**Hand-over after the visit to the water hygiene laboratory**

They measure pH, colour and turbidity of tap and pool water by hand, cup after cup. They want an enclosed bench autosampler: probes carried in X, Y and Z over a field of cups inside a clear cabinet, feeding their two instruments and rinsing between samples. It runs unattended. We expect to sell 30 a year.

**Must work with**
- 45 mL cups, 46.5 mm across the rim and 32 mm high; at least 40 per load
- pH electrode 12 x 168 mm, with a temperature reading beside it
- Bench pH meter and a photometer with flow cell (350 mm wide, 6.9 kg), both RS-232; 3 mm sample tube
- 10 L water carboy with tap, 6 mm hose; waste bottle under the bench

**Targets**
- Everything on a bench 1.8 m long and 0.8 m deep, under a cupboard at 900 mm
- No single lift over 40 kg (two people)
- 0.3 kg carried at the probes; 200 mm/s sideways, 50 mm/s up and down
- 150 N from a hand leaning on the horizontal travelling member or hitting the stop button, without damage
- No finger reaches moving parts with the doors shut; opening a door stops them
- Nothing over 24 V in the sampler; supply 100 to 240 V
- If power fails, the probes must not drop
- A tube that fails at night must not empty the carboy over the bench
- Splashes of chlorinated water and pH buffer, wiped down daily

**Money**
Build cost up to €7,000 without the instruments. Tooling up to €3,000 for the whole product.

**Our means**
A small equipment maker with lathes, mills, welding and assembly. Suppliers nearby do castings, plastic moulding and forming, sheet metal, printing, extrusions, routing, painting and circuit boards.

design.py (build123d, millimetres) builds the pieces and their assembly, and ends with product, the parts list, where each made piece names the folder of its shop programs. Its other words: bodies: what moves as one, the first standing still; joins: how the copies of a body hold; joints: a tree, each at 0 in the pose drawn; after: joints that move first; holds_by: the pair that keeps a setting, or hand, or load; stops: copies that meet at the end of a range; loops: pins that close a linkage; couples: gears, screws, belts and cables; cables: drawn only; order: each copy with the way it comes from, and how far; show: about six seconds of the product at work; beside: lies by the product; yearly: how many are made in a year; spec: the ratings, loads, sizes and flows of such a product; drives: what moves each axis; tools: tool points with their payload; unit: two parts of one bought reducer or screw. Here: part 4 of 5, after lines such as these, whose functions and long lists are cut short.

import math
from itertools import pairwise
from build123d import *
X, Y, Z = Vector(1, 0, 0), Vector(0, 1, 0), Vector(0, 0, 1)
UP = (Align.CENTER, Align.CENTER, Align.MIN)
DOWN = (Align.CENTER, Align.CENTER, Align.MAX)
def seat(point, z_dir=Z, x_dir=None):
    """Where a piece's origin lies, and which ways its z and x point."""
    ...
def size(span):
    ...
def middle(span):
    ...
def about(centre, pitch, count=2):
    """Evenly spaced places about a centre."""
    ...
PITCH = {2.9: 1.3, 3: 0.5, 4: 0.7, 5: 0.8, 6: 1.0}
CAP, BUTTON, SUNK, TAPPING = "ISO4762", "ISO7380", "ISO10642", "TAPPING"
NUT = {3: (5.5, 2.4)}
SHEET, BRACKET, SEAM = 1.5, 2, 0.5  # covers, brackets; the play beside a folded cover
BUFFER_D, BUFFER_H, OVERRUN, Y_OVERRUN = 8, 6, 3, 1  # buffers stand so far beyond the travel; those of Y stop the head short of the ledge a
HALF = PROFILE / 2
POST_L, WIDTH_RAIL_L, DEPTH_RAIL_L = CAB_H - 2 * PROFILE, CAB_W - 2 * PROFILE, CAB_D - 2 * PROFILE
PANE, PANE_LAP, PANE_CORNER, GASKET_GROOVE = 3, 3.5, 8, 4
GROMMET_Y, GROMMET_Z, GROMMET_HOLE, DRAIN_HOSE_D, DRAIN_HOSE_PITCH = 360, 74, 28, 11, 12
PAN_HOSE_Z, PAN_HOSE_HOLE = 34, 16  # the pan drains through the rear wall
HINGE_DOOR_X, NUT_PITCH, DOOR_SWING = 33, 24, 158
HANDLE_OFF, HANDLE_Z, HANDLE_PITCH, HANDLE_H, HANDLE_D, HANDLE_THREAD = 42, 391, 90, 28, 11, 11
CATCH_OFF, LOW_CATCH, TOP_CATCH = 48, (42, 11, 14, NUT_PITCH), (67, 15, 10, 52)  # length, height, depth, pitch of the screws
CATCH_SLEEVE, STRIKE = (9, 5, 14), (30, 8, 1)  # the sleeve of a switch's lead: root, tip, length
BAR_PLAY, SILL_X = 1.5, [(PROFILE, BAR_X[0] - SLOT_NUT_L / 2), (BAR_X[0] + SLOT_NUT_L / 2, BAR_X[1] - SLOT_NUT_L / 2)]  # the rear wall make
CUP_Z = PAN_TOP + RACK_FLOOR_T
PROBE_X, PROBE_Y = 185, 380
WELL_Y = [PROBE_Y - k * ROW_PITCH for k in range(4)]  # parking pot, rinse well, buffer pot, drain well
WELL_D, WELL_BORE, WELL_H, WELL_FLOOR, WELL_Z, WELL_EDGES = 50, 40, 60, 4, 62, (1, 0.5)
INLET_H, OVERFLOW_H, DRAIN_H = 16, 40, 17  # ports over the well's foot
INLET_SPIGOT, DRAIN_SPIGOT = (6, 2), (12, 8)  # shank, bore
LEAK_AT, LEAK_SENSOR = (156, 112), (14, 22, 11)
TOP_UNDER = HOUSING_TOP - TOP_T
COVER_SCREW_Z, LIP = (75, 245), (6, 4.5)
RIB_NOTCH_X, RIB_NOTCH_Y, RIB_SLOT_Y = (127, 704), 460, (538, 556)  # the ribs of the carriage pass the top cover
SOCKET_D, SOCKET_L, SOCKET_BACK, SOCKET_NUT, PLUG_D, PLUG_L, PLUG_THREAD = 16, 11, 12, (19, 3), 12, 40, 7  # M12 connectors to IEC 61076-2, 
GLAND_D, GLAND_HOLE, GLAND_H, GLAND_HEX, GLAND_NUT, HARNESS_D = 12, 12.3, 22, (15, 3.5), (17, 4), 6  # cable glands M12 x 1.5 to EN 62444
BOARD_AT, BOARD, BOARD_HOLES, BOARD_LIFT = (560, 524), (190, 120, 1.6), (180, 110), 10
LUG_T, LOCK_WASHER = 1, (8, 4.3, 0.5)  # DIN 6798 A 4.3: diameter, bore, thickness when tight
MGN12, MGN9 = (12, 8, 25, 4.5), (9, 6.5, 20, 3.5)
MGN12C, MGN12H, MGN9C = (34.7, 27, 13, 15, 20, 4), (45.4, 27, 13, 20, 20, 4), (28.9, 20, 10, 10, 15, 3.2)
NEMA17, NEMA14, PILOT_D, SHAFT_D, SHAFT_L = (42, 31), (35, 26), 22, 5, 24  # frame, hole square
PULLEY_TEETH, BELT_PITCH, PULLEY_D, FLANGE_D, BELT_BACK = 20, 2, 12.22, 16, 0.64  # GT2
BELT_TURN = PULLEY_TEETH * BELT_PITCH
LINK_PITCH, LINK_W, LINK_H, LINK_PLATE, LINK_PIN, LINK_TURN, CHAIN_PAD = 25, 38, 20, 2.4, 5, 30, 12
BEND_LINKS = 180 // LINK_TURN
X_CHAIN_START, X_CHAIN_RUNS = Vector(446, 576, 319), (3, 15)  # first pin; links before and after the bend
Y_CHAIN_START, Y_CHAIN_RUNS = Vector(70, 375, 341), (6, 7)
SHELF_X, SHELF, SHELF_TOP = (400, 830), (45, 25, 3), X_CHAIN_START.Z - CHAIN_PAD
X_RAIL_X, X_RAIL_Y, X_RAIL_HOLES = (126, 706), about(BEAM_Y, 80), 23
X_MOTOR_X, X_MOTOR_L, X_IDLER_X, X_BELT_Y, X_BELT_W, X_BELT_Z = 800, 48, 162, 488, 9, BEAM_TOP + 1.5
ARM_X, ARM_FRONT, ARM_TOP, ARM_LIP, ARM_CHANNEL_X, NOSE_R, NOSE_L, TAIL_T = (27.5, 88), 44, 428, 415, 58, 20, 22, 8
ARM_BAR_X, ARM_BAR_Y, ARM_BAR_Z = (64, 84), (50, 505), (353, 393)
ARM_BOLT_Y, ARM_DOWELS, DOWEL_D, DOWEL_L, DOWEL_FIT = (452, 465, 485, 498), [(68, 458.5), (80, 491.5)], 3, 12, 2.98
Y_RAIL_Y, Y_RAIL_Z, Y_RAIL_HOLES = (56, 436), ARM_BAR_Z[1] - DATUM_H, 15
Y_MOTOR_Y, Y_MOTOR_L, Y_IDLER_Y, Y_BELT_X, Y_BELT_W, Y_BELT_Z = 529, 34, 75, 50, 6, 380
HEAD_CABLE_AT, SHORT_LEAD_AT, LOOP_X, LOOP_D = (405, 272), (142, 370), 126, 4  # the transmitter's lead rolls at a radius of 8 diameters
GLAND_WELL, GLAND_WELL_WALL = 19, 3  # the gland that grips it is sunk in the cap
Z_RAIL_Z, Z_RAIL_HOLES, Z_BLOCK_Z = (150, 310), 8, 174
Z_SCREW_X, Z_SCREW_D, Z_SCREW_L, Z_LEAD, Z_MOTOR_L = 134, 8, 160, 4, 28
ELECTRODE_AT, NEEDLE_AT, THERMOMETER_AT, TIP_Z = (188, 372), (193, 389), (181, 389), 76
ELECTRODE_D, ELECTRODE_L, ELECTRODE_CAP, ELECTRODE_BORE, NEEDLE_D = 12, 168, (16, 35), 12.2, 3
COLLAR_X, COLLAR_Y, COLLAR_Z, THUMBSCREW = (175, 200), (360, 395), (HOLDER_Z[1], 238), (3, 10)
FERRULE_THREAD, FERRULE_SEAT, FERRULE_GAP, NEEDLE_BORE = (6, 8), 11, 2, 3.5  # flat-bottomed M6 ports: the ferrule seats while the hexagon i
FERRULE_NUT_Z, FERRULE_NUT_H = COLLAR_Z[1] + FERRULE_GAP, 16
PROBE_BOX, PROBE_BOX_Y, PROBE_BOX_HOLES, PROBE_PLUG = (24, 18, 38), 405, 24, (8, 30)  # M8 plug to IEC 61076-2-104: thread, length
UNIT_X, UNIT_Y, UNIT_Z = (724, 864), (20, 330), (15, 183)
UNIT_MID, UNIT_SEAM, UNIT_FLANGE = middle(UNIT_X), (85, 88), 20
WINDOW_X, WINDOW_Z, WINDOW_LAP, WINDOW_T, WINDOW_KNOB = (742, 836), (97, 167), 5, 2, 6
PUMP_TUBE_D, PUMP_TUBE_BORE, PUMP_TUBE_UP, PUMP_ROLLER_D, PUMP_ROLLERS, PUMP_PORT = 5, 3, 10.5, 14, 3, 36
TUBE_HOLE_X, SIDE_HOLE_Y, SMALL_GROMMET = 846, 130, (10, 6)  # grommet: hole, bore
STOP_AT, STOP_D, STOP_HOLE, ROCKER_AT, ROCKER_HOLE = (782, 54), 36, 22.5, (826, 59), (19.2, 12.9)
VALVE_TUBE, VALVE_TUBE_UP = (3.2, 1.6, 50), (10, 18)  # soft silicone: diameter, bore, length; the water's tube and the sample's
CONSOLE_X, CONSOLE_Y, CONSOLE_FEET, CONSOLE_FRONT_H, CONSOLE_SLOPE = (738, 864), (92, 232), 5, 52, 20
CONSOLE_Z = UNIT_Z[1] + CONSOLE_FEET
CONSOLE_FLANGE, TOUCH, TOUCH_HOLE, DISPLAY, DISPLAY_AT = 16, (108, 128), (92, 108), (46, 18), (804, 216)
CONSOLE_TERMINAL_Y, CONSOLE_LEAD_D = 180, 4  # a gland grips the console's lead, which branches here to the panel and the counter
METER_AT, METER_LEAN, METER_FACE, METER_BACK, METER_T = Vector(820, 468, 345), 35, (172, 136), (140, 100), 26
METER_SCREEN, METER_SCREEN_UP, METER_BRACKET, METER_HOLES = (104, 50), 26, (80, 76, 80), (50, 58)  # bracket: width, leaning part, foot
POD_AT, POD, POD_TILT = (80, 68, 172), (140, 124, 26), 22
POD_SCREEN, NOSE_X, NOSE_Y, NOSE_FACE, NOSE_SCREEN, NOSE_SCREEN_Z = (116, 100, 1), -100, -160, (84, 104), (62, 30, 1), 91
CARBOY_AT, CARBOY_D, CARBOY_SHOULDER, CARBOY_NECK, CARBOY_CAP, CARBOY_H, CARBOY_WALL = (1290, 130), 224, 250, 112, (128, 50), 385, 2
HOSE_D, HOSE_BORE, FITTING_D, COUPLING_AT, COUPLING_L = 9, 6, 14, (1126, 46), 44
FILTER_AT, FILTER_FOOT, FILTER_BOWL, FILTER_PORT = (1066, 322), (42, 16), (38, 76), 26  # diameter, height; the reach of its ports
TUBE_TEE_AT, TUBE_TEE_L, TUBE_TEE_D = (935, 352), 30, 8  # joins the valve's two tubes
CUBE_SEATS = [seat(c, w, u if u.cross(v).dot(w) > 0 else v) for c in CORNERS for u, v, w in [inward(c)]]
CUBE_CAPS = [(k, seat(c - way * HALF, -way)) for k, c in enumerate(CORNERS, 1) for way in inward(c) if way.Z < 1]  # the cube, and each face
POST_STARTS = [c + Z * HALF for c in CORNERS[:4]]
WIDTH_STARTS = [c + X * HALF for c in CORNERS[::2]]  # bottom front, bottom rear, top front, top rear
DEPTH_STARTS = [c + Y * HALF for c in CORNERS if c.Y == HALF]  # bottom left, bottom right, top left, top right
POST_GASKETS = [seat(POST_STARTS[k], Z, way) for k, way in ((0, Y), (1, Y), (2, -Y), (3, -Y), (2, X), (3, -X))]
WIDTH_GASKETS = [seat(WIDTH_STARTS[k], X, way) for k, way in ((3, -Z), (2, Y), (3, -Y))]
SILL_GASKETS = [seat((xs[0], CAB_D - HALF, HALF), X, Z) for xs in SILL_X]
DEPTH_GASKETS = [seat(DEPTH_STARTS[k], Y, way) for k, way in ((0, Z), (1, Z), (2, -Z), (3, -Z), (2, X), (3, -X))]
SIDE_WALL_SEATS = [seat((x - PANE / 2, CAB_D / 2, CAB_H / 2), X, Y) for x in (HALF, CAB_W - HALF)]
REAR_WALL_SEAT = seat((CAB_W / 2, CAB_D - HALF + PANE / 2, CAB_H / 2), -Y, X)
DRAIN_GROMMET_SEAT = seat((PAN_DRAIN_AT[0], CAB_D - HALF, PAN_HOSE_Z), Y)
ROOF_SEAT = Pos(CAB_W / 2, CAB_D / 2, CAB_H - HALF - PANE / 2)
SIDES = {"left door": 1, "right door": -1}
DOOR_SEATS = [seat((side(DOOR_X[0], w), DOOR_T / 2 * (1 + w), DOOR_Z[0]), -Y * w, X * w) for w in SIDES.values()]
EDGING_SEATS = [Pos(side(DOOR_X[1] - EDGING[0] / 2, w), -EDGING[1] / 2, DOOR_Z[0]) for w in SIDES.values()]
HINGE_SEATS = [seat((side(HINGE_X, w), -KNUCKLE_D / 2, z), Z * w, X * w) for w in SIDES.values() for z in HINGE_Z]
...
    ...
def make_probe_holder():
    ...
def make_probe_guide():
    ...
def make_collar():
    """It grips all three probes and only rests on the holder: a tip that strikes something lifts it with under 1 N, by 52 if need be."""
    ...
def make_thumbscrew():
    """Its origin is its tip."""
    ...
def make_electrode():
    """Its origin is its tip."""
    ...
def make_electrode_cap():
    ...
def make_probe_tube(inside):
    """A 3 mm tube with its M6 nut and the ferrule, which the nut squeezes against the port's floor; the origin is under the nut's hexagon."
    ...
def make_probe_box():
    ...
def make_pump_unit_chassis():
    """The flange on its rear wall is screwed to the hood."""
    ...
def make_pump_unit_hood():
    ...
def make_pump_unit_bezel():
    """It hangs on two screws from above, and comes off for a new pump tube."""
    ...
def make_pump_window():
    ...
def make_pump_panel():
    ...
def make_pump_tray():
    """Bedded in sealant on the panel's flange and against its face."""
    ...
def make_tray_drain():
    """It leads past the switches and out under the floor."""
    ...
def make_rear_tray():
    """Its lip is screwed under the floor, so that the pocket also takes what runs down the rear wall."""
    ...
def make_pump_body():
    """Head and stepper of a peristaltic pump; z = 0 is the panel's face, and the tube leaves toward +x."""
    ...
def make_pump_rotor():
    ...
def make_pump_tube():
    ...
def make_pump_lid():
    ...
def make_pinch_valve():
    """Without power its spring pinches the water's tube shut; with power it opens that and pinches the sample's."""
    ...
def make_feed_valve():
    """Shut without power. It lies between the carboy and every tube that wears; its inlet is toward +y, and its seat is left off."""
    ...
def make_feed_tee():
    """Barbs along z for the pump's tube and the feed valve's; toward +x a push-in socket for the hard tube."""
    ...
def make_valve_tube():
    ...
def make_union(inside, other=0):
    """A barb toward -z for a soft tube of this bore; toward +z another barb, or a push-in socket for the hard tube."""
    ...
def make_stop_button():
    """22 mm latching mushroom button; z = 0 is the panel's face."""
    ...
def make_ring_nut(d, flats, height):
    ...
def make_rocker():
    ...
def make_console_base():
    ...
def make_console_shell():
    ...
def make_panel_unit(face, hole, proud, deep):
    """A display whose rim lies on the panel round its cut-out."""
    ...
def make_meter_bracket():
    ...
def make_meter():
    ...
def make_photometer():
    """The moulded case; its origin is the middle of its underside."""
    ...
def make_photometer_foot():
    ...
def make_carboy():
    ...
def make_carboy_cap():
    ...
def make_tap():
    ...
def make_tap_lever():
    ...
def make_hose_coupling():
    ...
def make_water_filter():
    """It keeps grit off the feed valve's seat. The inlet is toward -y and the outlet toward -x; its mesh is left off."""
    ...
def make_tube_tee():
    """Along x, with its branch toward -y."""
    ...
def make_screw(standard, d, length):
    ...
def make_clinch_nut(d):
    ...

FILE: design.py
def make_pin(d, length):
    with BuildPart() as pin:
        Cylinder(d / 2, length, align=UP)
        chamfer(pin.edges().filter_by(GeomType.CIRCLE), d / 10)
    return pin.part


def make_set_screw():
    with BuildPart() as screw:
        Cylinder(3 / 2, 5, align=DOWN)
        chamfer(screw.edges().group_by(Axis.Z)[0], 0.35)
    return screw.part


# ---------------------------------------------------------------- Cable chains
class Chain:
    """An energy chain: a fixed end, hinged links and a moving end. run: the way it leaves its first pin; rise: toward its other run."""

    def __init__(self, axis, start, run, rise, runs, first, base, carrier, slack):
        self.axis, self.run, self.rise, self.base, self.carrier, self.slack = axis, run, rise, base, carrier, slack
        self.before, self.count = runs[0], sum(runs) + BEND_LINKS
        self.copies = [f"Chain link-{first + k}" for k in range(self.count)]
        self.bodies = [f"{axis} link {k + 1}" for k in range(self.count)]
        self.pins, self.seats, heading = [start], [], 0
        for turn in self.turns(0):
            heading += math.radians(turn)
            along, inside = run * math.cos(heading) + rise * math.sin(heading), rise * math.cos(heading) - run * math.sin(heading)
            self.seats.append(seat(self.pins[-1], inside, along))
            self.pins.append(self.pins[-1] + along * LINK_PITCH)

    def turns(self, travel):
        """How far each pivot is bent; the bend moves on by half the travel."""
        bend = self.before + 0.5 + travel / 2 / LINK_PITCH
        return [LINK_TURN * max(0, min(1, k + 1 - bend, bend + BEND_LINKS - k)) for k in range(self.count)]

    def hinges(self):
        return [{"name": body, "type": "hinge", "on": before, "moves": body, "at": pin, "axis": self.run.cross(self.rise), "range": [-turn - 3 * (k in self.slack), LINK_TURN - turn], "limp": True}
                for k, (body, before, pin, turn) in enumerate(zip(self.bodies, [self.base, *self.bodies], self.pins, self.turns(0)))]

    def loop(self):
        return {"between": [self.bodies[-1], self.carrier], "at": self.pins[-1], "axis": self.run.cross(self.rise)}

    def pose(self, travel):
        """The pivots' values; the two slack ones take up the polygon's ripple."""
        return {body: now - rest for k, (body, now, rest) in enumerate(zip(self.bodies, self.turns(travel), self.turns(0))) if k not in self.slack}

    def carries(self, aside):
        """The way of a cable that lies so far beside the chain's middle."""
        shift = self.run.cross(self.rise) * aside
        return [[body, (a + b) / 2 + shift, (b - a).normalized()] for body, (a, b) in zip(self.bodies, pairwise(self.pins))]


X_CHAIN = Chain("x", X_CHAIN_START, X, Z, X_CHAIN_RUNS, 1, "frame", "arm", (0, 20))
Y_CHAIN = Chain("y", Y_CHAIN_START, -Y, -Z, Y_CHAIN_RUNS, X_CHAIN.count + 1, "arm", "head", (0, 5))
CHAINS = (X_CHAIN, Y_CHAIN)
UNIT_FEET = [(x, y, UNIT_Z[0]) for x in about(UNIT_MID, 100) for y in about(middle(UNIT_Y), 250)]
CONSOLE_FEET_AT = [(x, y, CONSOLE_Z) for x in about(middle(CONSOLE_X), 100) for y in about(middle(CONSOLE_Y), 100)]

if __name__ == "__main__":
    post, width_rail, depth_rail, corner_cube = make_post(), make_width_rail(), make_depth_rail(), make_corner_cube()
    post_gasket, width_gasket, depth_gasket = make_gasket(POST_L), make_gasket(WIDTH_RAIL_L), make_gasket(DEPTH_RAIL_L)
    door, edging, fixed_leaf, door_leaf, backing_plate = make_door(), make_door_edging(), make_hinge_leaf(True), make_hinge_leaf(False), make_backing_plate()
    handle, low_catch, top_catch, strike, slot_nut, double_nut = make_handle(), make_catch(*LOW_CATCH), make_catch(*TOP_CATCH, CATCH_SLEEVE), make_pad(*STRIKE), make_slot_nut(1), make_slot_nut(2)
    side_bar, foot, rack_floor, rack_top, rack_spacer, cup = make_side_bar(), make_levelling_foot(), make_rack_floor(), make_rack_top(), make_rack_spacer(), make_cup()
    pot, drain_barb, upright, cube_cap, terminal_block = make_pot(), make_barb(*DRAIN_SPIGOT), make_upright(), make_cube_cap(), make_terminal_block()
    anchor, clip, leak_sensor, thumbscrew, rocker = make_bench_anchor(), make_cable_clip(), make_pad(*LEAK_SENSOR), make_thumbscrew(), make_rocker()
    panel_socket, socket_nut, plug = make_panel_socket(), make_ring_nut(SOCKET_D, *SOCKET_NUT), make_plug(PLUG_D, PLUG_L)
    gland_nut, split_grommet = make_ring_nut(GLAND_D, *GLAND_NUT), make_split_grommet()
    valve_tube, valve_union, pump_union = make_valve_tube(), make_union(VALVE_TUBE[1]), make_union(PUMP_TUBE_BORE)
    rack_pin, dowel, board_spacer, arm_spacer = make_rack_pin(), make_pin(DOWEL_D, DOWEL_L), make_hex_spacer(BOARD_LIFT), make_hex_spacer(ARM_BAR_X[0] - ARM_X[0] - SHEET)
    x_rail, x_block, sensor, buffer = make_rail(MGN12, size(X_RAIL_X), X_RAIL_HOLES), make_ball_block(MGN12, MGN12C), make_sensor(), make_rubber_foot(BUFFER_D, BUFFER_H)
    link, fixed_end, moving_end, set_screw = make_chain_link(), make_chain_fixed_end(), make_chain_moving_end(), make_set_screw()
    pump_body, pump_rotor, pump_tube, pump_lid = make_pump_body(), make_pump_rotor(), make_pump_tube(), make_pump_lid()
    unit_foot, console_foot, small_grommet = make_rubber_foot(22, UNIT_Z[0]), make_rubber_foot(12, CONSOLE_FEET), make_grommet(*SMALL_GROMMET, SHEET)

    def fasteners(name, piece):
        return [place * piece for place in Fasteners.all(name)]

    assembly = Compound(children=[
        *[Pos(p) * post for p in POST_STARTS],  # Post
        *[seat(p, X, Y) * width_rail for p in WIDTH_STARTS],  # Width rail
        *[seat(p, Y, X) * depth_rail for p in DEPTH_STARTS],  # Depth rail
        *[s * corner_cube for s in CUBE_SEATS],  # Corner cube
        *[s * cube_cap for _, s in CUBE_CAPS],  # Cube cap
        *[s * post_gasket for s in POST_GASKETS],  # Post gasket
        *[s * width_gasket for s in WIDTH_GASKETS],  # Width gasket
        SILL_GASKETS[0] * make_gasket(size(SILL_X[0])),  # Short sill gasket-1
        SILL_GASKETS[1] * make_gasket(size(SILL_X[1])),  # Long sill gasket-1
        *[s * depth_gasket for s in DEPTH_GASKETS],  # Depth gasket
        SIDE_WALL_SEATS[0] * make_left_wall(),  # Left wall-1
        SIDE_WALL_SEATS[1] * make_right_wall(),  # Right wall-1
        REAR_WALL_SEAT * make_rear_wall(),  # Rear wall-1
        ROOF_SEAT * make_roof(),  # Roof-1
        seat((HALF, GROMMET_Y, GROMMET_Z), -X, Y) * make_grommet(GROMMET_HOLE, DRAIN_HOSE_D, PANE, about(0, DRAIN_HOSE_PITCH)),  # Wall grommet-1
        DRAIN_GROMMET_SEAT * make_grommet(PAN_HOSE_HOLE, DRAIN_HOSE_D, PANE),  # Drain grommet-1
        *[s * clip for s in CLIP_SEATS],  # Cable clip
        *[s * anchor for s in ANCHOR_SEATS],  # Bench anchor
        *[s * door for s in DOOR_SEATS],  # Door
        *[s * edging for s in EDGING_SEATS],  # Door edging
        *[s * fixed_leaf for s in HINGE_SEATS],  # Hinge post leaf
        *[s * door_leaf for s in HINGE_SEATS],  # Hinge door leaf
        *[s * backing_plate for s in BACKING_SEATS],  # Backing plate
        *[s * handle for s in HANDLE_SEATS],  # Handle
        *[s * low_catch for s in LOW_CATCH_SEATS],  # Lower catch
        *[s * top_catch for s in TOP_CATCH_SEATS],  # Door switch catch
        *[s * strike for s in STRIKE_SEATS],  # Strike
        *[s * double_nut for s in DOUBLE_NUT_SEATS],  # Double slot nut
        *[s * slot_nut for s in (*BAR_NUT_SEATS, *CATCH_NUT_SEATS)],  # Slot nut
        *[s * side_bar for s in BAR_SEATS],  # Side bar
        CROSS_SEAT * make_cross_bar(),  # Cross bar-1
        *[s * foot for s in FEET],  # Foot
        BASE_SEAT * make_base_plate(),  # Base plate-1
        PAN_SEAT * make_drip_pan(),  # Drip pan-1
        *[s * rack_pin for s in RACK_PINS],  # Rack pin
        PAN_DRAIN_SEAT * make_pan_drain(),  # Pan drain-1
        *[s * rack_floor for s in RACK_FLOOR_SEATS],  # Rack floor
        *[s * rack_top for s in RACK_TOP_SEATS],  # Rack top
        *[Pos(x, y, CUP_Z) * rack_spacer for x, y in RACK_POSTS_AT],  # Rack spacer
        *[Pos(x, y, CUP_Z) * cup for x, y in CUPS_AT],  # Cup
        WELL_HOLDER_SEAT * make_well_holder(),  # Well holder-1
        *[Pos(PROBE_X, y, WELL_Z) * pot for y in WELL_Y[::2]],  # Pot
        Pos(PROBE_X, WELL_Y[1], WELL_Z) * make_rinse_well(),  # Rinse well-1
        Pos(PROBE_X, WELL_Y[3], WELL_Z) * make_drain_well(),  # Drain well-1
        seat((PORT_X, WELL_Y[1], WELL_Z + INLET_H), -X) * make_barb(*INLET_SPIGOT),  # Inlet barb-1
        *[seat((PORT_X, y, WELL_Z + h), -X) * drain_barb for y, h in ((WELL_Y[1], OVERFLOW_H), (WELL_Y[3], DRAIN_H))],  # Drain barb
        *[s * leak_sensor for s in LEAK_SEATS],  # Leak sensor
        END_SEATS[0] * make_left_end_plate(),  # Left end plate-1
        END_SEATS[1] * make_right_end_plate(),  # Right end plate-1
        *[s * upright for s in UPRIGHT_SEATS],  # Upright
        BEAM_SEAT * make_x_beam(),  # X beam-1
        FRONT_COVER_SEAT * make_front_cover(),  # Front cover-1
        SERVICE_SEAT * make_service_cover(),  # Service cover-1
        REAR_COVER_SEAT * make_rear_cover(),  # Rear cover-1
        TOP_COVER_SEAT * make_top_cover(),  # Top cover-1
        seat((middle(RIB_NOTCH_X), RIB_NOTCH_Y + LIP[0] / 2, TOP_UNDER), -Z, X) * make_pad(size(RIB_NOTCH_X), *LIP),  # Slot lip-1
        COVER_POST_SEAT * make_hex_spacer(TOP_UNDER - SHELF_TOP),  # Cover spacer-1
        SLOT_GUARD_SEAT * make_slot_guard(),  # Slot guard-1
        CHAIN_GUARD_SEAT * make_chain_guard(),  # Chain guard-1
        LEDGE_SEAT * make_ledge(),  # Ledge-1
        SHORT_LEDGE_SEAT * make_short_ledge(),  # Short ledge-1
        SHELF_SEAT * make_chain_shelf(),  # Chain shelf-1
        LEAD_POST_SEAT * make_lead_post(),  # Lead post-1

        *[s * split_grommet for s in LEAD_GROMMET_SEATS],  # Split grommet
        BOARD_SEAT * make_controller_board(),  # Controller board-1
        *[s * board_spacer for s in BOARD_SPACERS],  # Board spacer
        SUPPLY_SEAT * make_supply(),  # Power supply-1
        EARTH_SEAT * make_toothed_washer(),  # Toothed washer-1
        EARTH_SEAT * Pos(0, 0, LOCK_WASHER[2]) * make_earth_lug(),  # Earth lug-1
        PANEL_SEAT * make_connector_panel(),  # Connector panel-1
        SOCKET_SEATS["supply"] * panel_socket,  # Supply socket-1
        SOCKET_SEATS["pump unit"] * panel_socket,  # Pump socket-1
        *[s * panel_socket for s in SIGNAL_SEATS],  # Signal socket
        *[s * socket_nut for s in SOCKET_NUT_SEATS],  # Socket nut
        SOCKET_SEATS["supply"] * Pos(0, 0, SOCKET_L) * plug,  # Supply plug-1
        SOCKET_SEATS["pump unit"] * Pos(0, 0, SOCKET_L) * plug,  # Pump plug-1
        *[s * Pos(0, 0, SOCKET_L) * plug for s in SIGNAL_SEATS],  # Signal plug
        *[s * x_rail for s in X_RAIL_SEATS],  # X rail
        *[s * x_block for s in X_BLOCK_SEATS],  # X block
        X_MOTOR_SEAT * make_stepper(NEMA17, X_MOTOR_L),  # X motor-1
        X_MOTOR_SEAT * make_rotor(NEMA17, X_MOTOR_L),  # X rotor-1
        X_PULLEY_SEAT * make_pulley(X_BELT_W),  # X pulley-1
        X_IDLER_SEAT * make_idler(X_BELT_W),  # X idler-1
        X_IDLER_SEAT * make_idler_race(X_BELT_W),  # X idler race-1
        X_IDLER_SEAT * make_belt(X_MOTOR_X - X_IDLER_X, X_BELT_W),  # X belt-1
        TENSIONER_SEAT * make_tensioner(),  # Tensioner-1
        X_STOP_SEAT * make_x_stop(),  # X stop-1
        X_CARRIAGE_SEAT * make_x_carriage(),  # X carriage-1
        X_CLAMP_SEAT * make_x_belt_clamp(),  # X belt clamp-1
        TABLE_SEAT * make_table(),  # Table-1
        CHEEK_SEAT * make_cheek(),  # Cheek-1
        ROOT_COVER_SEAT * make_root_cover(),  # Root cover-1
        X_BRACKET_SEAT * make_x_chain_bracket(),  # X chain bracket-1
        ARM_BAR_SEAT * make_arm_bar(),  # Arm bar-1
        *[s * dowel for s in DOWELS],  # Dowel
        *[s * arm_spacer for s in ARM_SPACERS],  # Arm spacer
        ARM_COVER_SEAT * make_arm_cover(),  # Arm cover-1
        NOSE_SEAT * make_nose(),  # Nose-1
        TAIL_SEAT * make_tail(),  # Tail-1
        Y_RAIL_SEAT * make_rail(MGN12, size(Y_RAIL_Y), Y_RAIL_HOLES),  # Y rail-1
        Y_BLOCK_SEAT * make_ball_block(MGN12, MGN12H),  # Y block-1
        Y_PLATE_SEAT * make_y_motor_plate(),  # Y motor plate-1
        Y_MOTOR_SEAT * make_stepper(NEMA17, Y_MOTOR_L),  # Y motor-1
        Y_MOTOR_SEAT * make_rotor(NEMA17, Y_MOTOR_L),  # Y rotor-1
        Y_PULLEY_SEAT * make_pulley(Y_BELT_W),  # Y pulley-1
        Y_IDLER_SEAT * make_idler(Y_BELT_W),  # Y idler-1
        Y_IDLER_SEAT * make_idler_race(Y_BELT_W),  # Y idler race-1
        seat((ARM_BAR_X[0], Y_IDLER_Y, Y_BELT_Z), -X) * make_idler_spacer(),  # Idler spacer-1
        Y_IDLER_SEAT * make_belt(Y_MOTOR_Y - Y_IDLER_Y, Y_BELT_W),  # Y belt-1
        Y_STOP_SEAT * make_y_stop(),  # Y stop-1
        *[s * pulley_screw(w) * set_screw for s, w in ((X_PULLEY_SEAT, X_BELT_W), (Y_PULLEY_SEAT, Y_BELT_W))],  # Set screw
        Y_CARRIAGE_SEAT * make_y_carriage(),  # Y carriage-1
        Y_CLAMP_SEAT * make_y_belt_clamp(),  # Y belt clamp-1
        HEAD_PLATE_SEAT * make_head_plate(),  # Head plate-1
        Y_BRACKET_SEAT * make_y_chain_bracket(),  # Y chain bracket-1
        SPLASH_SEAT * make_splash_plate(),  # Splash plate-1
        Z_MOUNT_SEAT * make_z_motor_mount(),  # Z motor mount-1
        UPPER_COVER_SEAT * make_upper_head_cover(),  # Upper head cover-1
        LOWER_COVER_SEAT * make_lower_head_cover(),  # Lower head cover-1
        HEAD_CAP_SEAT * make_head_cap(),  # Head cap-1
        HEAD_GLAND_SEAT * make_gland(LOOP_D),  # Head gland-1
        *[s * terminal_block for s in (TERMINAL_SEAT, UNIT_TERMINAL_SEAT, CONSOLE_TERMINAL_SEAT)],  # Terminal block
        Z_RAIL_SEAT * make_rail(MGN9, size(Z_RAIL_Z), Z_RAIL_HOLES),  # Z rail-1
        Z_BLOCK_SEAT * make_ball_block(MGN9, MGN9C),  # Z block-1
        Z_MOTOR_SEAT * make_stepper(NEMA14, Z_MOTOR_L, Z_SCREW_D),  # Z motor-1
        Z_MOTOR_SEAT * make_rotor(NEMA14, Z_MOTOR_L, Z_SCREW_D, Z_SCREW_L),  # Z lead screw-1
        Z_NUT_SEAT * make_lead_nut(),  # Z nut-1
        FLAG_SEAT * make_z_flag(),  # Z flag-1
        SLIDE_SEAT * make_z_slide(),  # Z slide-1
        PROBE_BAR_SEAT * make_probe_bar(),  # Probe bar-1
        HOLDER_SEAT * make_probe_holder(),  # Probe holder-1
        GUIDE_SEAT * make_probe_guide(),  # Probe guide-1
        COLLAR_SEAT * make_collar(),  # Collar-1
        *[s * thumbscrew for s in THUMBSCREW_SEATS],  # Thumbscrew
        Pos(*ELECTRODE_AT, TIP_Z) * make_electrode(),  # Electrode-1
        Pos(*ELECTRODE_AT, TIP_Z + ELECTRODE_L) * make_electrode_cap(),  # Electrode cap-1
        Pos(*NEEDLE_AT, FERRULE_NUT_Z) * make_probe_tube(2),  # Sample needle-1
        Pos(*THERMOMETER_AT, FERRULE_NUT_Z) * make_probe_tube(0),  # Temperature probe-1
        PROBE_BOX_SEAT * make_probe_box(),  # Probe socket-1
        PROBE_PLUG_SEAT * make_plug(*PROBE_PLUG),  # Probe plug-1
        *[s * sensor for s in SENSOR_SEATS],  # Home sensor
        *[s * buffer for s in BUFFER_SEATS],  # Buffer
        *[s * link for chain in CHAINS for s in chain.seats],  # Chain link
        *[seat(chain.pins[0], chain.rise, chain.run) * fixed_end for chain in CHAINS],  # Chain fixed end
        *[seat(chain.pins[-1], Z, -chain.run) * moving_end for chain in CHAINS],  # Chain moving end
        UNIT_SEAT * make_pump_unit_chassis(),  # Pump unit chassis-1
        UNIT_SEAT * make_pump_unit_hood(),  # Pump unit hood-1
        BEZEL_SEAT * make_pump_unit_bezel(),  # Pump unit bezel-1
        WINDOW_SEAT * make_pump_window(),  # Pump window-1
        seat((middle(WINDOW_X), UNIT_Y[0] + SHEET, WINDOW_Z[0] + WINDOW_KNOB / 2 + SEAM), -Y) * make_pin(WINDOW_KNOB, WINDOW_KNOB),  # Window knob-1
        PUMP_PANEL_SEAT * make_pump_panel(),  # Pump panel-1
        TRAY_SEAT * make_pump_tray(),  # Pump tray-1
        TRAY_DRAIN_SEAT * make_tray_drain(),  # Tray drain-1
        REAR_TRAY_SEAT * make_rear_tray(),  # Rear tray-1
        *[Pos(p) * unit_foot for p in UNIT_FEET],  # Pump unit foot
        *[s * pump_body for s in PUMP_SEATS],  # Pump body
        *[s * pump_rotor for s in PUMP_SEATS],  # Pump rotor
        *[s * pump_tube for s in PUMP_SEATS],  # Pump tube
        *[s * pump_lid for s in PUMP_SEATS],  # Pump lid
        VALVE_SEAT * make_pinch_valve(),  # Pinch valve-1
        *[s * valve_tube for s in VALVE_TUBE_SEATS],  # Valve tube
        *[s * valve_union for s in VALVE_ENDS],  # Valve union
        *[s * pump_union for s in PUMP_ENDS[:2]],  # Pump union
        PUMP_ENDS[2] * make_union(PUMP_TUBE_BORE, PUMP_TUBE_BORE),  # Hose union-1
        FEED_TEE_SEAT * make_feed_tee(),  # Feed tee-1
        FEED_VALVE_SEAT * make_feed_valve(),  # Feed valve-1
        UNIT_GLAND_SEAT * make_gland(HARNESS_D),  # Cable gland-1
        CONSOLE_GLAND_SEAT * make_gland(CONSOLE_LEAD_D),  # Console gland-1
        *[s * Pos(0, 0, -wall - GLAND_NUT[1]) * gland_nut for s, wall in ((UNIT_GLAND_SEAT, SHEET), (HEAD_GLAND_SEAT, GLAND_WELL_WALL), (CONSOLE_GLAND_SEAT, SHEET))],  # Gland nut
        seat((STOP_AT[0], UNIT_Y[0], STOP_AT[1]), -Y) * make_stop_button(),  # Stop button-1
        seat((STOP_AT[0], UNIT_Y[0] + SHEET, STOP_AT[1]), Y, X) * make_ring_nut(22, 27, 6),  # Stop button nut-1
        *[s * rocker for s in (seat((ROCKER_AT[0], UNIT_Y[0], ROCKER_AT[1]), -Y, X), POWER_SWITCH_SEAT)],  # Rocker switch
        CONSOLE_SEAT * make_console_base(),  # Console base-1
        CONSOLE_SEAT * make_console_shell(),  # Console shell-1
        *[Pos(p) * console_foot for p in CONSOLE_FEET_AT],  # Console foot
        TOUCH_SEAT * make_panel_unit(TOUCH, TOUCH_HOLE, 2, 16),  # Touch panel-1
        DISPLAY_SEAT * make_panel_unit([v + 3 for v in DISPLAY], DISPLAY, 1.5, 14),  # Sample counter-1
        *[s * small_grommet for s in GROMMET_SEATS],  # Grommet
        METER_BRACKET_SEAT * make_meter_bracket(),  # Meter bracket-1
        METER_SEAT * make_meter(),  # Meter-1
        METER_SEAT * Pos(0, METER_BACK[1] / 2 + METER_SCREEN_UP, METER_T - 1) * make_pad(*METER_SCREEN, 1),  # Meter screen-1
        PHOTOMETER_SEAT * make_photometer(),  # Photometer-1
        PHOTOMETER_SEAT * make_photometer_foot(),  # Photometer foot-1
        PHOTOMETER_SEAT * Pos(POD_AT) * Rot(POD_TILT, 0, 0) * make_pad(*POD_SCREEN),  # Photometer screen-1
        PHOTOMETER_SEAT * seat((NOSE_X, NOSE_Y, NOSE_SCREEN_Z), -Y, X) * make_pad(*NOSE_SCREEN),  # Photometer readout-1
        Pos(*CARBOY_AT, 0) * make_carboy(),  # Carboy-1
        Pos(*CARBOY_AT, CARBOY_H - 6) * make_carboy_cap(),  # Carboy cap-1
        TAP_SEAT * make_tap(),  # Carboy tap-1
        TAP_SEAT * make_tap_lever(),  # Tap lever-1
        Pos(*COUPLING_AT, FITTING_D / 2) * make_hose_coupling(),  # Hose coupling-1
        Pos(*FILTER_AT, 0) * make_water_filter(),  # Water filter-1
        Pos(*TUBE_TEE_AT, TUBE_TEE_D / 2) * make_tube_tee(),  # Tube tee-1
        *fasteners("Button screw M3x6", make_screw(BUTTON, 3, 6)),  # Button screw M3x6
        *fasteners("Button screw M3x8", make_screw(BUTTON, 3, 8)),  # Button screw M3x8
        *fasteners("Button screw M3x10", make_screw(BUTTON, 3, 10)),  # Button screw M3x10
        *fasteners("Button screw M3x12", make_screw(BUTTON, 3, 12)),  # Button screw M3x12
        *fasteners("Button screw M3x16", make_screw(BUTTON, 3, 16)),  # Button screw M3x16
        *fasteners("Button screw M3x25", make_screw(BUTTON, 3, 25)),  # Button screw M3x25
        *fasteners("Button screw M4x6", make_screw(BUTTON, 4, 6)),  # Button screw M4x6
        *fasteners("Button screw M4x8", make_screw(BUTTON, 4, 8)),  # Button screw M4x8
        *fasteners("Button screw M4x12", make_screw(BUTTON, 4, 12)),  # Button screw M4x12
        *fasteners("Button screw M4x16", make_screw(BUTTON, 4, 16)),  # Button screw M4x16
        *fasteners("Button screw M4x20", make_screw(BUTTON, 4, 20)),  # Button screw M4x20
        *fasteners("Button screw M4x25", make_screw(BUTTON, 4, 25)),  # Button screw M4x25
        *fasteners("Button screw M4x30", make_screw(BUTTON, 4, 30)),  # Button screw M4x30
        *fasteners("Button screw M5x12", make_screw(BUTTON, 5, 12)),  # Button screw M5x12
        *fasteners("Cap screw M3x6", make_screw(CAP, 3, 6)),  # Cap screw M3x6
        *fasteners("Cap screw M3x8", make_screw(CAP, 3, 8)),  # Cap screw M3x8
        *fasteners("Cap screw M3x10", make_screw(CAP, 3, 10)),  # Cap screw M3x10
        *fasteners("Cap screw M3x12", make_screw(CAP, 3, 12)),  # Cap screw M3x12
        *fasteners("Cap screw M3x14", make_screw(CAP, 3, 14)),  # Cap screw M3x14
        *fasteners("Cap screw M4x8", make_screw(CAP, 4, 8)),  # Cap screw M4x8
        *fasteners("Cap screw M4x12", make_screw(CAP, 4, 12)),  # Cap screw M4x12
        *fasteners("Cap screw M4x14", make_screw(CAP, 4, 14)),  # Cap screw M4x14
        *fasteners("Cap screw M4x20", make_screw(CAP, 4, 20)),  # Cap screw M4x20
        *fasteners("Cap screw M4x25", make_screw(CAP, 4, 25)),  # Cap screw M4x25
        *fasteners("Cap screw M4x40", make_screw(CAP, 4, 40)),  # Cap screw M4x40
        *fasteners("Cap screw M5x25", make_screw(CAP, 5, 25)),  # Cap screw M5x25
        *fasteners("Clinch nut M3", make_clinch_nut(3)),  # Clinch nut M3
        *fasteners("Countersunk screw M3x10", make_screw(SUNK, 3, 10)),  # Countersunk screw M3x10
        *fasteners("Countersunk screw M3x12", make_screw(SUNK, 3, 12)),  # Countersunk screw M3x12
        *fasteners("Countersunk screw M4x16", make_screw(SUNK, 4, 16)),  # Countersunk screw M4x16
        *fasteners("Countersunk screw M4x20", make_screw(SUNK, 4, 20)),  # Countersunk screw M4x20
        *fasteners("Countersunk screw M5x16", make_screw(SUNK, 5, 16)),  # Countersunk screw M5x16
        *fasteners("Countersunk screw M5x20", make_screw(SUNK, 5, 20)),  # Countersunk screw M5x20
        *fasteners("Nut M3", make_ring_nut(3, *NUT[3])),  # Nut M3
        *fasteners("Tapping screw 2.9x13", make_screw(TAPPING, 2.9, 13)),  # Tapping screw 2.9x13
    ])


# ---------------------------------------------------------------- Pieces
ALU, PROFILE_ALU, SHEET_ALU, STAINLESS, ACETAL = "aluminium 6061-T6", "aluminium 6063-T6", "aluminium 5052-H32", "stainless steel 304", "acetal (POM)"
IVORY, BEIGE, WHITE, BLACK, NATURAL = "#e4e1d6 paint", "#c4c1b4 paint", "#f0efe9 plastic", "#151515 plastic", "aluminium"


def made(material, finish, *names):
    return {name: {"folder": name.lower().replace(" ", "_"), "material": material, "finish": finish} for name in names}


def bought(what, material, finish, grams=None, threads=(), **more):
    return {"bought": what, "material": material, "finish": finish, **({"grams": grams} if grams else {}), **({"threads": list(threads)} if threads else {}), **more}


def threads(d, points, way, length, male=False, pitch=None):
    return [{"male": male, "d": d, "pitch": pitch or PITCH[d], "from": p, "to": Vector(p) + way * length} for p in points]


def guide(name, rail_grams, block_grams, kind):
    return bought(name, "stainless steel 420", "blackened steel", rail_grams), bought(name, "stainless steel 420", "steel", block_grams, threads(3, square(*kind[3:5], kind[2]), -Z, kind[5]))


def stepper(name, nema, grams, rotor_grams):
    return bought(name, "steel", "black paint", grams, threads(3, square(nema[1], nema[1], 0), -Z, 5)), bought(name, "stainless steel 303", "steel", rotor_grams)


def belt_drive(axis, width, length):
    idler = f"GT2 idler pulley with two sealed stainless ball bearings, for {width} mm belt"
    return {
        f"{axis} pulley": bought(f"GT2 pulley, 20 teeth, 5 bore, for {width} mm belt", ALU, NATURAL, 7, threads(3, [(FLANGE_D / 2, 0, pulley_screw(width).position.Z)], -X, 5.5)),
        f"{axis} idler": bought(idler, ALU, NATURAL, 5), f"{axis} idler race": bought(idler, "stainless steel 420", "steel"),
        f"{axis} belt": bought(f"open-ended GT2 timing belt {width} x {2 * length + BELT_TURN}", "rubber CR", "black rubber"),
    }


Z_DRIVE, PUMP, HINGE, CHAIN = "NEMA 14 stepper 0.15 N m 1 A with Tr8 x 4 lead screw and nut", "peristaltic pump, three rollers, NEMA 17 stepper 0.45 N m 1.2 A, 80 mL/min", "butt hinge 40 x 45", "energy chain 16 x 28, R48, pitch 25, with cable ties at its ends"
CONNECTORS = {"Supply": "T-coded, 4 poles, 12 A", "Pump": "A-coded, 17 poles, 1.5 A", "Signal": "A-coded, 8 poles, 2 A"}
VALVE = "three-way pinch valve 24 V 4 W with two silicone tubes 1.6 x 3.2, 50 Shore A"
ELECTRODE, METER, PHOTOMETER, CARBOY = "pH combination electrode 12 x 168", "bench pH meter with RS-232 and its own adapter", "colour and turbidity photometer with flow cell, RS-232 and its own adapter", "carboy 10 L with vented cap and tap"
PIECES = {
    **made(PROFILE_ALU, NATURAL, "Post", "Width rail", "Depth rail", "Door edging", "Ledge", "Short ledge", "Chain shelf"),
    **made(PROFILE_ALU, "#9da2a8 aluminium", "X beam"),
    **made("PC", "clear", "Left wall", "Right wall", "Rear wall", "Roof", "Door"),
    **made("acrylic", "clear", "Pump window"),
    **made(ALU, IVORY, "Side bar", "Base plate", "Cheek", "Head plate", "Probe bar"),
    **made(ALU, BEIGE, "Left end plate", "Right end plate"),
    **made(ALU, "black anodised aluminium", "Cross bar"),
    **made(ALU, NATURAL, "Upright", "Tensioner", "X stop", "X carriage", "Table", "Arm bar", "Y motor plate", "Idler spacer", "Y stop", "Y carriage", "Splash plate", "Z motor mount", "Z slide"),
    **made(SHEET_ALU, BEIGE, "Front cover", "Service cover", "Rear cover", "Top cover", "Connector panel", "Slot guard", "Chain guard", "Pump panel", "Meter bracket"),
    **made(SHEET_ALU, IVORY, "Root cover", "Arm cover", "Upper head cover", "Lower head cover", "X chain bracket", "Y chain bracket", "Pump unit chassis", "Pump unit hood", "Pump unit bezel"),
    **made(SHEET_ALU, "black paint", "Console base", "Console shell"),
    **made(SHEET_ALU, NATURAL, "Z flag"),
    **made(STAINLESS, "stainless steel", "Backing plate"),
    **made("PVC", WHITE, "Drip pan", "Rack pin", "Rack floor", "Well holder", "Pump tray", "Tray drain", "Rear tray"),
    **made("PVC", "#bcbbde plastic", "Rack top"),
    **made("PP", WHITE, "Pot", "Rinse well", "Drain well"),
    **made(ACETAL, WHITE, "Rack spacer", "Tail", "Probe holder", "Probe guide"),
    **made(ACETAL, BLACK, "Lead post", "Collar"),
    **made("PA12", IVORY, "Nose", "Head cap"),
    **made("PA12", WHITE, "X belt clamp", "Y belt clamp"),
    **made("FR4", "green", "Controller board"),

    **{s.name: {"bought": s.bought, "material": STAINLESS, "finish": "stainless steel"} for s in Fasteners.sets},
    "Corner cube": bought("three-way corner connector 20 x 20", "aluminium A380", NATURAL),
    "Cube cap": bought("cover cap for a 20 x 20 corner connector", "PA6", "#b9bcbe plastic"),
    **{f"{name} gasket": bought(f"panel gasket for slot 6 and 3 mm panes, {length} long", "PVC", "#b9bcbe plastic")
       for name, length in (("Post", POST_L), ("Width", WIDTH_RAIL_L), ("Depth", DEPTH_RAIL_L), ("Short sill", size(SILL_X[0])), ("Long sill", size(SILL_X[1])))},
    "Wall grommet": bought("grommet for a 28 hole, gripping two 11 mm hoses", "rubber EPDM", "black rubber"),
    "Cable clip": bought("self-adhesive cable clip for 3 mm", "PA6", "#b9bcbe plastic"),
    "Bench anchor": bought("earthquake anchor with gel pads", "ABS", WHITE),
    "Drain grommet": bought("grommet 16 x 11", "rubber EPDM", "black rubber"),
    "Split grommet": bought("split grommet for a 16 hole, gripping two 3 mm leads", "rubber EPDM", "#8d9093 rubber"),
    "Grommet": bought("grommet 10 x 6", "rubber EPDM", "black rubber"),
    "Hinge post leaf": bought(HINGE, "zinc", "chrome"), "Hinge door leaf": bought(HINGE, "zinc", "chrome"),
    "Handle": bought("bow handle, 90 pitch", "PA6-GF30", BLACK, 18, threads(4, [(x, 0, 0) for x in about(0, HANDLE_PITCH)], Z, HANDLE_THREAD)),
    "Lower catch": bought("low magnet catch 20 N with reed switch 24 V 0.5 A", "ABS", BLACK, 16),
    "Door switch catch": bought("magnet catch 20 N with reed switch 24 V 0.5 A", "ABS", BLACK, 24),
    "Strike": bought("self-adhesive strike plate", "stainless steel 430", "black paint"),
    "Double slot nut": bought("sliding nut for slot 6, 2 x M4", STAINLESS, "stainless steel", None, threads(4, [(x, 0, -0.6) for x in about(0, NUT_PITCH)], -Z, 5)),
    "Slot nut": bought("sliding nut for slot 6, M4", STAINLESS, "stainless steel", None, threads(4, [(0, 0, -0.6)], -Z, 5)),
    "Foot": bought("machine foot 20 x 20 with M4 stud", "PA6", BLACK, 10, threads(4, [(0, 0, 0)], -Z, 8, True)),
    "Dowel": {"bought": f"ISO2338 {DOWEL_D}x{DOWEL_L}"}, "Set screw": {"bought": "ISO4026 M3x5"},
    "Cup": bought("sample cup 45 mL", "PS", "clear", prop=True),
    "Inlet barb": bought("weld-in hose barb, 2 bore", "PP", WHITE),
    "Drain barb": bought("weld-in hose barb, 8 bore", "PP", WHITE),
    "Pan drain": bought("cement-in drain elbow for an 11 mm hose", "PVC", WHITE),
    "Leak sensor": bought("optical leak sensor 24 V", "PC", "#55585a plastic", 8),
    "Slot lip": bought("self-adhesive rubber lip strip", "rubber EPDM", "black rubber"),
    **{name: bought(f"hexagon spacer M3 x {length:g}, male and female", "brass C360", "nickel", None, [*threads(3, [(0, 0, 0)], -Z, 6, True), *threads(3, [(0, 0, length)], -Z, 6)])
       for name, length in (("Board spacer", BOARD_LIFT), ("Cover spacer", TOP_UNDER - SHELF_TOP), ("Arm spacer", ARM_BAR_X[0] - ARM_X[0] - SHEET))},
    "Power supply": bought("sealed power adapter IP67, class I, fused, 100-240 V to 24 V 150 W, with moulded-in leads", "PC V0", BLACK, 660),
    **{f"{name} socket": bought(f"M12 panel socket, {kind}, with lead", "brass C360", "nickel", 20, [*threads(SOCKET_D, [(0, 0, 0)], Z, SOCKET_L, True, 1.5), *threads(PLUG_D, [(0, 0, SOCKET_L)], -Z, PLUG_THREAD + 2, False, 1)])
       for name, kind in CONNECTORS.items()},
    **{f"{name} plug": bought(f"M12 cable plug, {kind}", "PA6", BLACK, 14, threads(PLUG_D, [(0, 0, 0)], -Z, PLUG_THREAD, True, 1)) for name, kind in CONNECTORS.items()},
    "Socket nut": bought("lock nut M16 x 1.5", "brass C360", "nickel", None, threads(SOCKET_D, [(0, 0, 0)], Z, SOCKET_NUT[1], False, 1.5)),
    "Earth lug": bought("ring terminal M4", "copper", "tin"),
    "Toothed washer": bought("toothed lock washer DIN 6798 A 4.3", STAINLESS, "stainless steel"),
    **{name: bought(f"cable gland M12 x 1.5, for a {lead} mm lead", "PA6", "#b9bcbe plastic", None, threads(GLAND_D, [(0, 0, 0)], -Z, 8, True, 1.5)) for name, lead in (("Cable gland", HARNESS_D), ("Head gland", LOOP_D), ("Console gland", CONSOLE_LEAD_D))},
    "Gland nut": bought("lock nut M12 x 1.5", "PA6", "#b9bcbe plastic", None, threads(GLAND_D, [(0, 0, 0)], Z, GLAND_NUT[1], False, 1.5)),
    **dict(zip(("X rail", "X block"), guide("linear guide MGN12C, rail 580", 375, 34, MGN12C))),
    **dict(zip(("Y rail", "Y block"), guide("linear guide MGN12H, rail 380", 245, 54, MGN12H))),
    **dict(zip(("Z rail", "Z block"), guide("linear guide MGN9C, rail 160", 60, 16, MGN9C))),
    **dict(zip(("X motor", "X rotor"), stepper("NEMA 17 stepper motor 0.45 N m 1.5 A", NEMA17, 280, 80))),
    **dict(zip(("Y motor", "Y rotor"), stepper("NEMA 17 stepper motor 0.25 N m 1.2 A", NEMA17, 170, 50))),
    **dict(zip(("Z motor", "Z lead screw"), stepper(Z_DRIVE, NEMA14, 105, 80))),
    "Z nut": bought(Z_DRIVE, ACETAL, BLACK, 3),
    **belt_drive("X", X_BELT_W, X_MOTOR_X - X_IDLER_X), **belt_drive("Y", Y_BELT_W, Y_MOTOR_Y - Y_IDLER_Y),
    "Home sensor": bought("reflective photo sensor 5-24 V", "PC", BLACK, 3),
    **{name: {"bought": f"FOOT {d}x{h}", "finish": "black rubber"} for name, d, h in (("Buffer", BUFFER_D, BUFFER_H), ("Pump unit foot", 22, UNIT_Z[0]), ("Console foot", 12, CONSOLE_FEET))},
    **{name: bought(CHAIN, "PA6-GF30", BLACK) for name in ("Chain link", "Chain fixed end", "Chain moving end")},
    "Terminal block": bought("plug-in terminal block, 16 poles, 4 A", "PA6 V0", "#3f8f4f plastic", 14),
    "Thumbscrew": bought("nylon thumbscrew M3 x 10", "PA6", BLACK, None, threads(THUMBSCREW[0], [(0, 0, 0)], Z, THUMBSCREW[1], True)),
    "Electrode": bought(ELECTRODE, "glass", "#dfe6e4 plastic", 30), "Electrode cap": bought(ELECTRODE, "PP", BLACK, 8),
    "Sample needle": bought("PTFE sample needle 3 x 2 with M6 ferrule nut", "PTFE", WHITE, None, threads(FERRULE_THREAD[0], [(0, 0, 0)], -Z, FERRULE_THREAD[1], True)),
    "Temperature probe": bought("Pt1000 temperature probe, 3 mm sheath, with M6 ferrule nut", "stainless steel 316", "stainless steel", 9, threads(FERRULE_THREAD[0], [(0, 0, 0)], -Z, FERRULE_THREAD[1], True)),
    "Probe socket": bought("Pt1000 transmitter 5 V, output 0-3 V, with plug sockets", "ABS", WHITE, 16,
                           [*threads(3, [(0, 0, z) for z in about(0, PROBE_BOX_HOLES)], X, 7), *threads(PROBE_PLUG[0], [(PROBE_BOX[0] / 2, 0, PROBE_BOX[2] / 2)], -Z, PLUG_THREAD + 2, False, 1)]),
    "Probe plug": bought("M8 cable plug, 3 poles, moulded onto a drag-chain lead for bends of 7.5 diameters", "PA6", BLACK, 5, threads(PROBE_PLUG[0], [(0, 0, 0)], -Z, PLUG_THREAD, True, 1)),
    "Pump body": bought(PUMP, "PP", "#e6dfc4 plastic", 270), "Pump rotor": bought(PUMP, ACETAL, WHITE, 75),
    "Pump tube": bought(PUMP, "silicone", "#e9d9a0 rubber", tube=PUMP_TUBE_D), "Pump lid": bought(PUMP, "PC", "clear"),
    "Pinch valve": bought(VALVE, "steel", "#55585a plastic", 110), "Valve tube": bought(VALVE, "silicone", "#e8e8e2 rubber", tube=VALVE_TUBE[0]),
    "Valve union": bought("union, barb for 1.6 bore to push-in for 3 mm tube", "PP", WHITE), "Pump union": bought("union, barb for 3 bore to push-in for 3 mm tube", "PP", WHITE),
    "Hose union": bought("barbed union for 3 bore", "PP", WHITE), "Feed tee": bought("tee, barbs for 3 bore and a push-in branch for 3 mm tube", "PP", WHITE),
    "Feed valve": bought("two-way solenoid valve 24 V 3 W, normally closed, direct-acting, 2 mm seat, EPDM diaphragm, barbs for 6 and 3 bore", "PP", "#55585a plastic", 70),
    "Window knob": bought("self-adhesive pull knob 6 x 6", "ABS", BLACK),
    "Stop button": bought("latching stop button 22 mm, normally closed, 24 V 3 A", "PA6", "#b3161c plastic", 45, threads(22, [(0, 0, 0)], -Z, 12, True, 1)),
    "Stop button nut": bought("ring nut M22 x 1", "PA6", BLACK, None, threads(22, [(0, 0, 0)], Z, 6, False, 1)),
    "Rocker switch": {"bought": "SWITCH rocker", "finish": "black plastic"},
    "Touch panel": bought("serial touch panel 5 inch, 24 V 3 W, with adhesive bezel", "glass", "#55585a plastic", 190),
    "Sample counter": bought("four-digit LED panel display, 24 V 1 W, addressed serial input at logic level, with adhesive bezel", "PC", "#c2304a plastic", 14),
    "Meter": bought(METER, "ABS", WHITE, 620, threads(4, [(x, METER_HOLES[1], 0) for x in about(0, METER_HOLES[0])], Z, 8)), "Meter screen": bought(METER, "glass", "#30323c plastic"),
    "Photometer": bought(PHOTOMETER, "ABS", "#dcdcd8 plastic", 5200), "Photometer foot": bought(PHOTOMETER, "ABS", BLACK, 1700),
    "Photometer screen": bought(PHOTOMETER, "glass", "#77787a plastic"), "Photometer readout": bought(PHOTOMETER, "glass", "#2b2d62 plastic"),
    "Hose coupling": bought("quick coupling for 6 mm hose", "PP", WHITE), "Water filter": bought("capsule filter 50 um, barbs for 6 mm hose", "PP", "#cfd3d4 plastic"), "Tube tee": bought("push-in tee for 3 mm tube", "PP", WHITE),
    "Carboy": bought(CARBOY, "HDPE", "#cfd3d4 plastic"), "Carboy cap": bought(CARBOY, "PP", WHITE), "Carboy tap": bought(CARBOY, "PP", "#f1edcf plastic"), "Tap lever": bought(CARBOY, "PP", "#d22a48 plastic"),
}


# ---------------------------------------------------------------- Bodies and order of assembly
def copies(name, *numbers):
    return [f"{name}-{n}" for n in numbers]


def first(*names):
    return [f"{name}-1" for name in names]


def every(name, count):
    return copies(name, *range(1, count + 1))


BODIES = {
    "frame": [],
    "arm": [*first("X carriage", "X belt clamp", "Table", "Cheek", "Root cover", "X chain bracket", "Arm bar", "Arm cover", "Nose", "Tail", "Y rail", "Y motor plate", "Y motor",
                   "Y idler race", "Idler spacer", "Y belt", "Y stop", "Chain moving end"),
            *every("X block", 4), *every("Dowel", 4), *every("Arm spacer", 3), "Home sensor-2", *copies("Buffer", 3, 4), "Chain fixed end-2"],
    "head": [*first("Y block", "Y carriage", "Y belt clamp", "Head plate", "Y chain bracket", "Splash plate", "Z motor mount", "Upper head cover", "Lower head cover", "Head cap", "Head gland", "Terminal block", "Z rail", "Z motor"),
             *copies("Home sensor", 3, 4), *copies("Buffer", 5, 6), "Chain moving end-2", "Grommet-1", "Gland nut-2"],
    "slide": first("Z block", "Z nut", "Z flag", "Z slide", "Probe bar", "Probe holder", "Probe guide", "Collar", "Thumbscrew", "Electrode", "Electrode cap", "Sample needle", "Temperature probe", "Probe socket", "Probe plug"),
    "x rotor": first("X rotor", "X pulley", "Set screw"), "x idler": first("X idler"),
    "y rotor": [*first("Y rotor", "Y pulley"), "Set screw-2"], "y idler": first("Y idler"),
    "z screw": first("Z lead screw"), "sample pump": ["Pump rotor-1"], "rinse pump": ["Pump rotor-2"],
    **{door: [f"Door-{k}", f"Door edging-{k}", f"Handle-{k}", *[c for name in ("Hinge door leaf", "Backing plate", "Strike") for c in copies(name, 2 * k - 1, 2 * k)]] for k, door in enumerate(SIDES, 1)},
    **{body: [copy] for chain in CHAINS for body, copy in zip(chain.bodies, chain.copies)},
}
for fastener_set in Fasteners.sets:
    if fastener_set.body != "frame":
        BODIES[fastener_set.body] += fastener_set.copies


def put(what, way=Z, travel=400, **more):
    return [{"put": [what] if isinstance(what, str) else what, "from": way, "travel": travel, **more}]


def begin(copy):
    return [{"put": [copy]}]


def fasten(*sets, only=None, **more):
    """A step for each way from which a set's fasteners come."""
    steps = []
    for s in sets:
        ways = {}
        for k, (copy, place) in enumerate(zip(s.copies, s.places)):
            if only is None or k in only:
                ways.setdefault(tuple(round(v, 6) + 0 for v in place.z_axis.direction), []).append(copy)
        steps += [{"put": names, "from": way, "travel": s.length + 12, **more} for way, names in ways.items()]
    return steps


def aside(name, steps, way=Z, travel=400, path=None):
    """Built on the bench, then fitted as one."""
    return [{"group": name, "steps": steps}, {"put": [f"@{name}"], **({"path": path} if path else {"from": way, "travel": travel})}]


def laid(*names):
    return [{"put": list(names), "in_place": "wound"}]


def linked(chain):
    return [{"put": chain.copies[k::2], "in_place": "threaded"} for k in (0, 1)]


def corner_screws(cubes, axis):
    return fasten(FRAME_SCREWS, only=[3 * (k - 1) + axis for k in cubes], travel=40)


def rail_steps(screws, holes, covered, blocks, shift):
    """The screws under the blocks go in first, with the blocks pushed aside."""
    under = [k for k in range(len(screws.copies)) if k % holes in covered]
    return [*fasten(screws, aside=dict.fromkeys(blocks, shift), only=under), *fasten(screws, only=[k for k in range(len(screws.copies)) if k not in under])]


def pump(k, way):
    return [*put([f"Pump {part}-{k}" for part in ("body", "rotor", "tube", "lid")], way, 80), *fasten(PUMP_SCREWS[k - 1])]


def door_steps(k):
    pair = (2 * k - 1, 2 * k)
    return aside(list(SIDES)[k - 1], [
        *begin(f"Door-{k}"), *put(f"Door edging-{k}", -Y, 30), *put(copies("Strike", *pair), Y, 20),
        *put([*copies("Hinge post leaf", *pair), *copies("Hinge door leaf", *pair)], -Y, 30), *put(copies("Backing plate", *pair), Y, 20), *fasten(HINGE_DOOR_SCREWS[k - 1]),
        *put(f"Handle-{k}", -Y, 20), *fasten(HANDLE_SCREWS[k - 1])], -Y, 100)


LOWER_FRAME = [
    *begin("Width rail-1"), *put([*copies("Double slot nut", 5, 6), *every("Slot nut", 2)], X, 700),
    *put("Corner cube-1", -X, 30), *put("Corner cube-2", X, 30), *corner_screws((1, 2), 0),
    *put(copies("Depth rail", 1, 2), Y, 30), *corner_screws((1, 2), 1), *put(copies("Corner cube", 3, 4), Y, 30), *corner_screws((3, 4), 1),
    *aside("rear rail", [*begin("Width rail-2"), *put(copies("Slot nut", 3, 4), X, 700)], Y, 40), *corner_screws((3, 4), 0), *put(every("Post", 4), Z, 30), *corner_screws((1, 2, 3, 4), 2),
    *put(every("Double slot nut", 4), Z, 600), *put([*first("Short sill gasket", "Long sill gasket"), *copies("Depth gasket", 1, 2)], Z, 800), *put(every("Post gasket", 6), Z, 800),
]
ROOF_FRAME = [
    *begin("Width rail-3"), *put(copies("Slot nut", 5, 6, 7, 8), X, 700), *put("Corner cube-5", -X, 30), *put("Corner cube-6", X, 30), *corner_screws((5, 6), 0),
    *put(copies("Depth rail", 3, 4), Y, 30), *corner_screws((5, 6), 1), *put("Width gasket-2", Y, 640), *put(copies("Depth gasket", 5, 6), Y, 640), *put("Roof-1", Y, 640),
    *put("Width gasket-3", Y, 30), *put("Width rail-4", Y, 40), *put(copies("Corner cube", 7, 8), Y, 30), *corner_screws((7, 8), 0), *corner_screws((7, 8), 1),
]
BEAM = [
    *begin("X beam-1"), *put([*every("X rail", 2), *every("X block", 4)], Z, 40), *rail_steps(X_RAIL_SCREWS, X_RAIL_HOLES, range(4), every("X block", 4), X * 125),
    *put(first("X motor", "X rotor"), -Z, 100), *fasten(X_MOTOR_SCREWS), *put("X pulley-1", Z, 40), *put("Set screw-1", X, 20), *put("Home sensor-1", Z, 30), *fasten(SENSOR_SCREWS[0]),
    *put("Tensioner-1", -Z, 70), *put(first("X idler", "X idler race"), Z, 30), *fasten(X_IDLER_SCREW), *laid("X belt-1"),
    *put("X stop-1", Z, 40), *fasten(X_STOP_SCREWS), *put("Buffer-2", -X, 20), *put("Chain shelf-1", Y, 30), *fasten(SHELF_SCREWS),
    *put("Chain fixed end-1", Z, 40), *fasten(X_FIXED_SCREWS, X_FIXED_NUTS), *put("Cover spacer-1", Z, 20),
]
ARM = [
    *begin("Table-1"), *put(copies("Dowel", 1, 2), Z, 30), *put(copies("Dowel", 3, 4), -Z, 30), *put("Arm bar-1", Z, 30), *fasten(ARM_BOLTS), *put("Cheek-1", Z, 30), *fasten(CHEEK_SCREWS),
    *put(first("Y rail", "Y block"), Z, 30), *rail_steps(Y_RAIL_SCREWS, Y_RAIL_HOLES, (12, 13, 14), ["Y block-1"], -Y * 100), *put("Y stop-1", Z, 30), *fasten(Y_STOP_SCREWS), *put("Buffer-4", Z, 30),
    *put("Home sensor-2", -X, 20), *fasten(SENSOR_SCREWS[1]),
    *put("Y motor plate-1", -X, 30), *fasten(Y_PLATE_SCREWS), *put(first("Y motor", "Y rotor"), X, 40), *fasten(Y_MOTOR_SCREWS), *put("Y pulley-1", -X, 30), *put("Set screw-2", Z, 30),
    *put("Idler spacer-1", -X, 30), *put(first("Y idler", "Y idler race"), -X, 30), *fasten(Y_IDLER_SCREW), *put(every("Arm spacer", 3), -X, 30),
    *put("Chain fixed end-2", -Z, 30), *fasten(Y_FIXED_SCREWS),
    *aside("Y carriage", [*begin("Y carriage-1"), *put("Y belt clamp-1", -Z, 20), *fasten(Y_CLAMP_SCREWS)], Z, 60), *fasten(Y_BLOCK_SCREWS), *laid("Y belt-1"),
    *put("Tail-1", Y, 30), *fasten(TAIL_SCREWS),
    *aside("X chain bracket", [*begin("X chain bracket-1"), *fasten(X_MOVING_NUTS), *put("Chain moving end-1", Z, 30), *fasten(X_MOVING_SCREWS)], Y, 60), *fasten(X_BRACKET_SCREWS),
]
HEAD_UNIT = [
    *begin("Head plate-1"), *put(first("Z rail", "Z block"), X, 30), *fasten(Z_RAIL_SCREWS, aside={"Z block-1": Z * 6}, only=range(1, 5)), *fasten(Z_RAIL_SCREWS, aside={"Z block-1": Z * 20}, only=[0]),
    *put(copies("Home sensor", 3, 4), X, 30), *fasten(*SENSOR_SCREWS[2:]),
    *put("Z flag-1", X, 30), *put("Z slide-1", X, 30), *fasten(Z_BLOCK_SCREWS), *put("Z nut-1", Z, 30), *fasten(Z_NUT_SCREWS),
    *aside("Z drive", [*begin("Z motor mount-1"), *put(first("Z motor", "Z lead screw"), Z, 200), *fasten(Z_MOTOR_SCREWS), *put("Buffer-6", -Z, 200)], Z, 240), *fasten(Z_MOUNT_SCREWS),
    *put("Terminal block-1", X, 80), *fasten(TERMINAL_SCREWS),
    *aside("splash plate", [*begin("Splash plate-1"), *put("Buffer-5", Z, 20)], -Z, 40), *fasten(SPLASH_SCREWS),
    *put(first("Upper head cover", "Lower head cover"), X, 100), *fasten(UPPER_FOOT_SCREWS, LOWER_FOOT_SCREWS, UPPER_REAR_SCREWS, LOWER_REAR_SCREWS, UPPER_FRONT_SCREW),
    *aside("head cap", [*begin("Head cap-1"), *put("Head gland-1", Z, 40), *put("Gland nut-2", -Z, 20)], Z, 30), *fasten(CAP_SCREWS), *put("Grommet-1", -Y, 50),
    *aside("probe bar", [*begin("Probe bar-1"), *put(first("Probe holder", "Probe guide", "Probe socket"), X, 20), *fasten(HOLDER_SCREWS, GUIDE_SCREWS, PROBE_BOX_SCREWS)], X, 40), *fasten(TONGUE_SCREWS), *put("Probe plug-1", Z, 20),
    *aside("Y chain bracket", [*begin("Y chain bracket-1"), *fasten(Y_MOVING_NUTS), *put("Chain moving end-2", Z, 30), *fasten(Y_MOVING_SCREWS)], -X, 40), *fasten(Y_BRACKET_SCREWS),
]
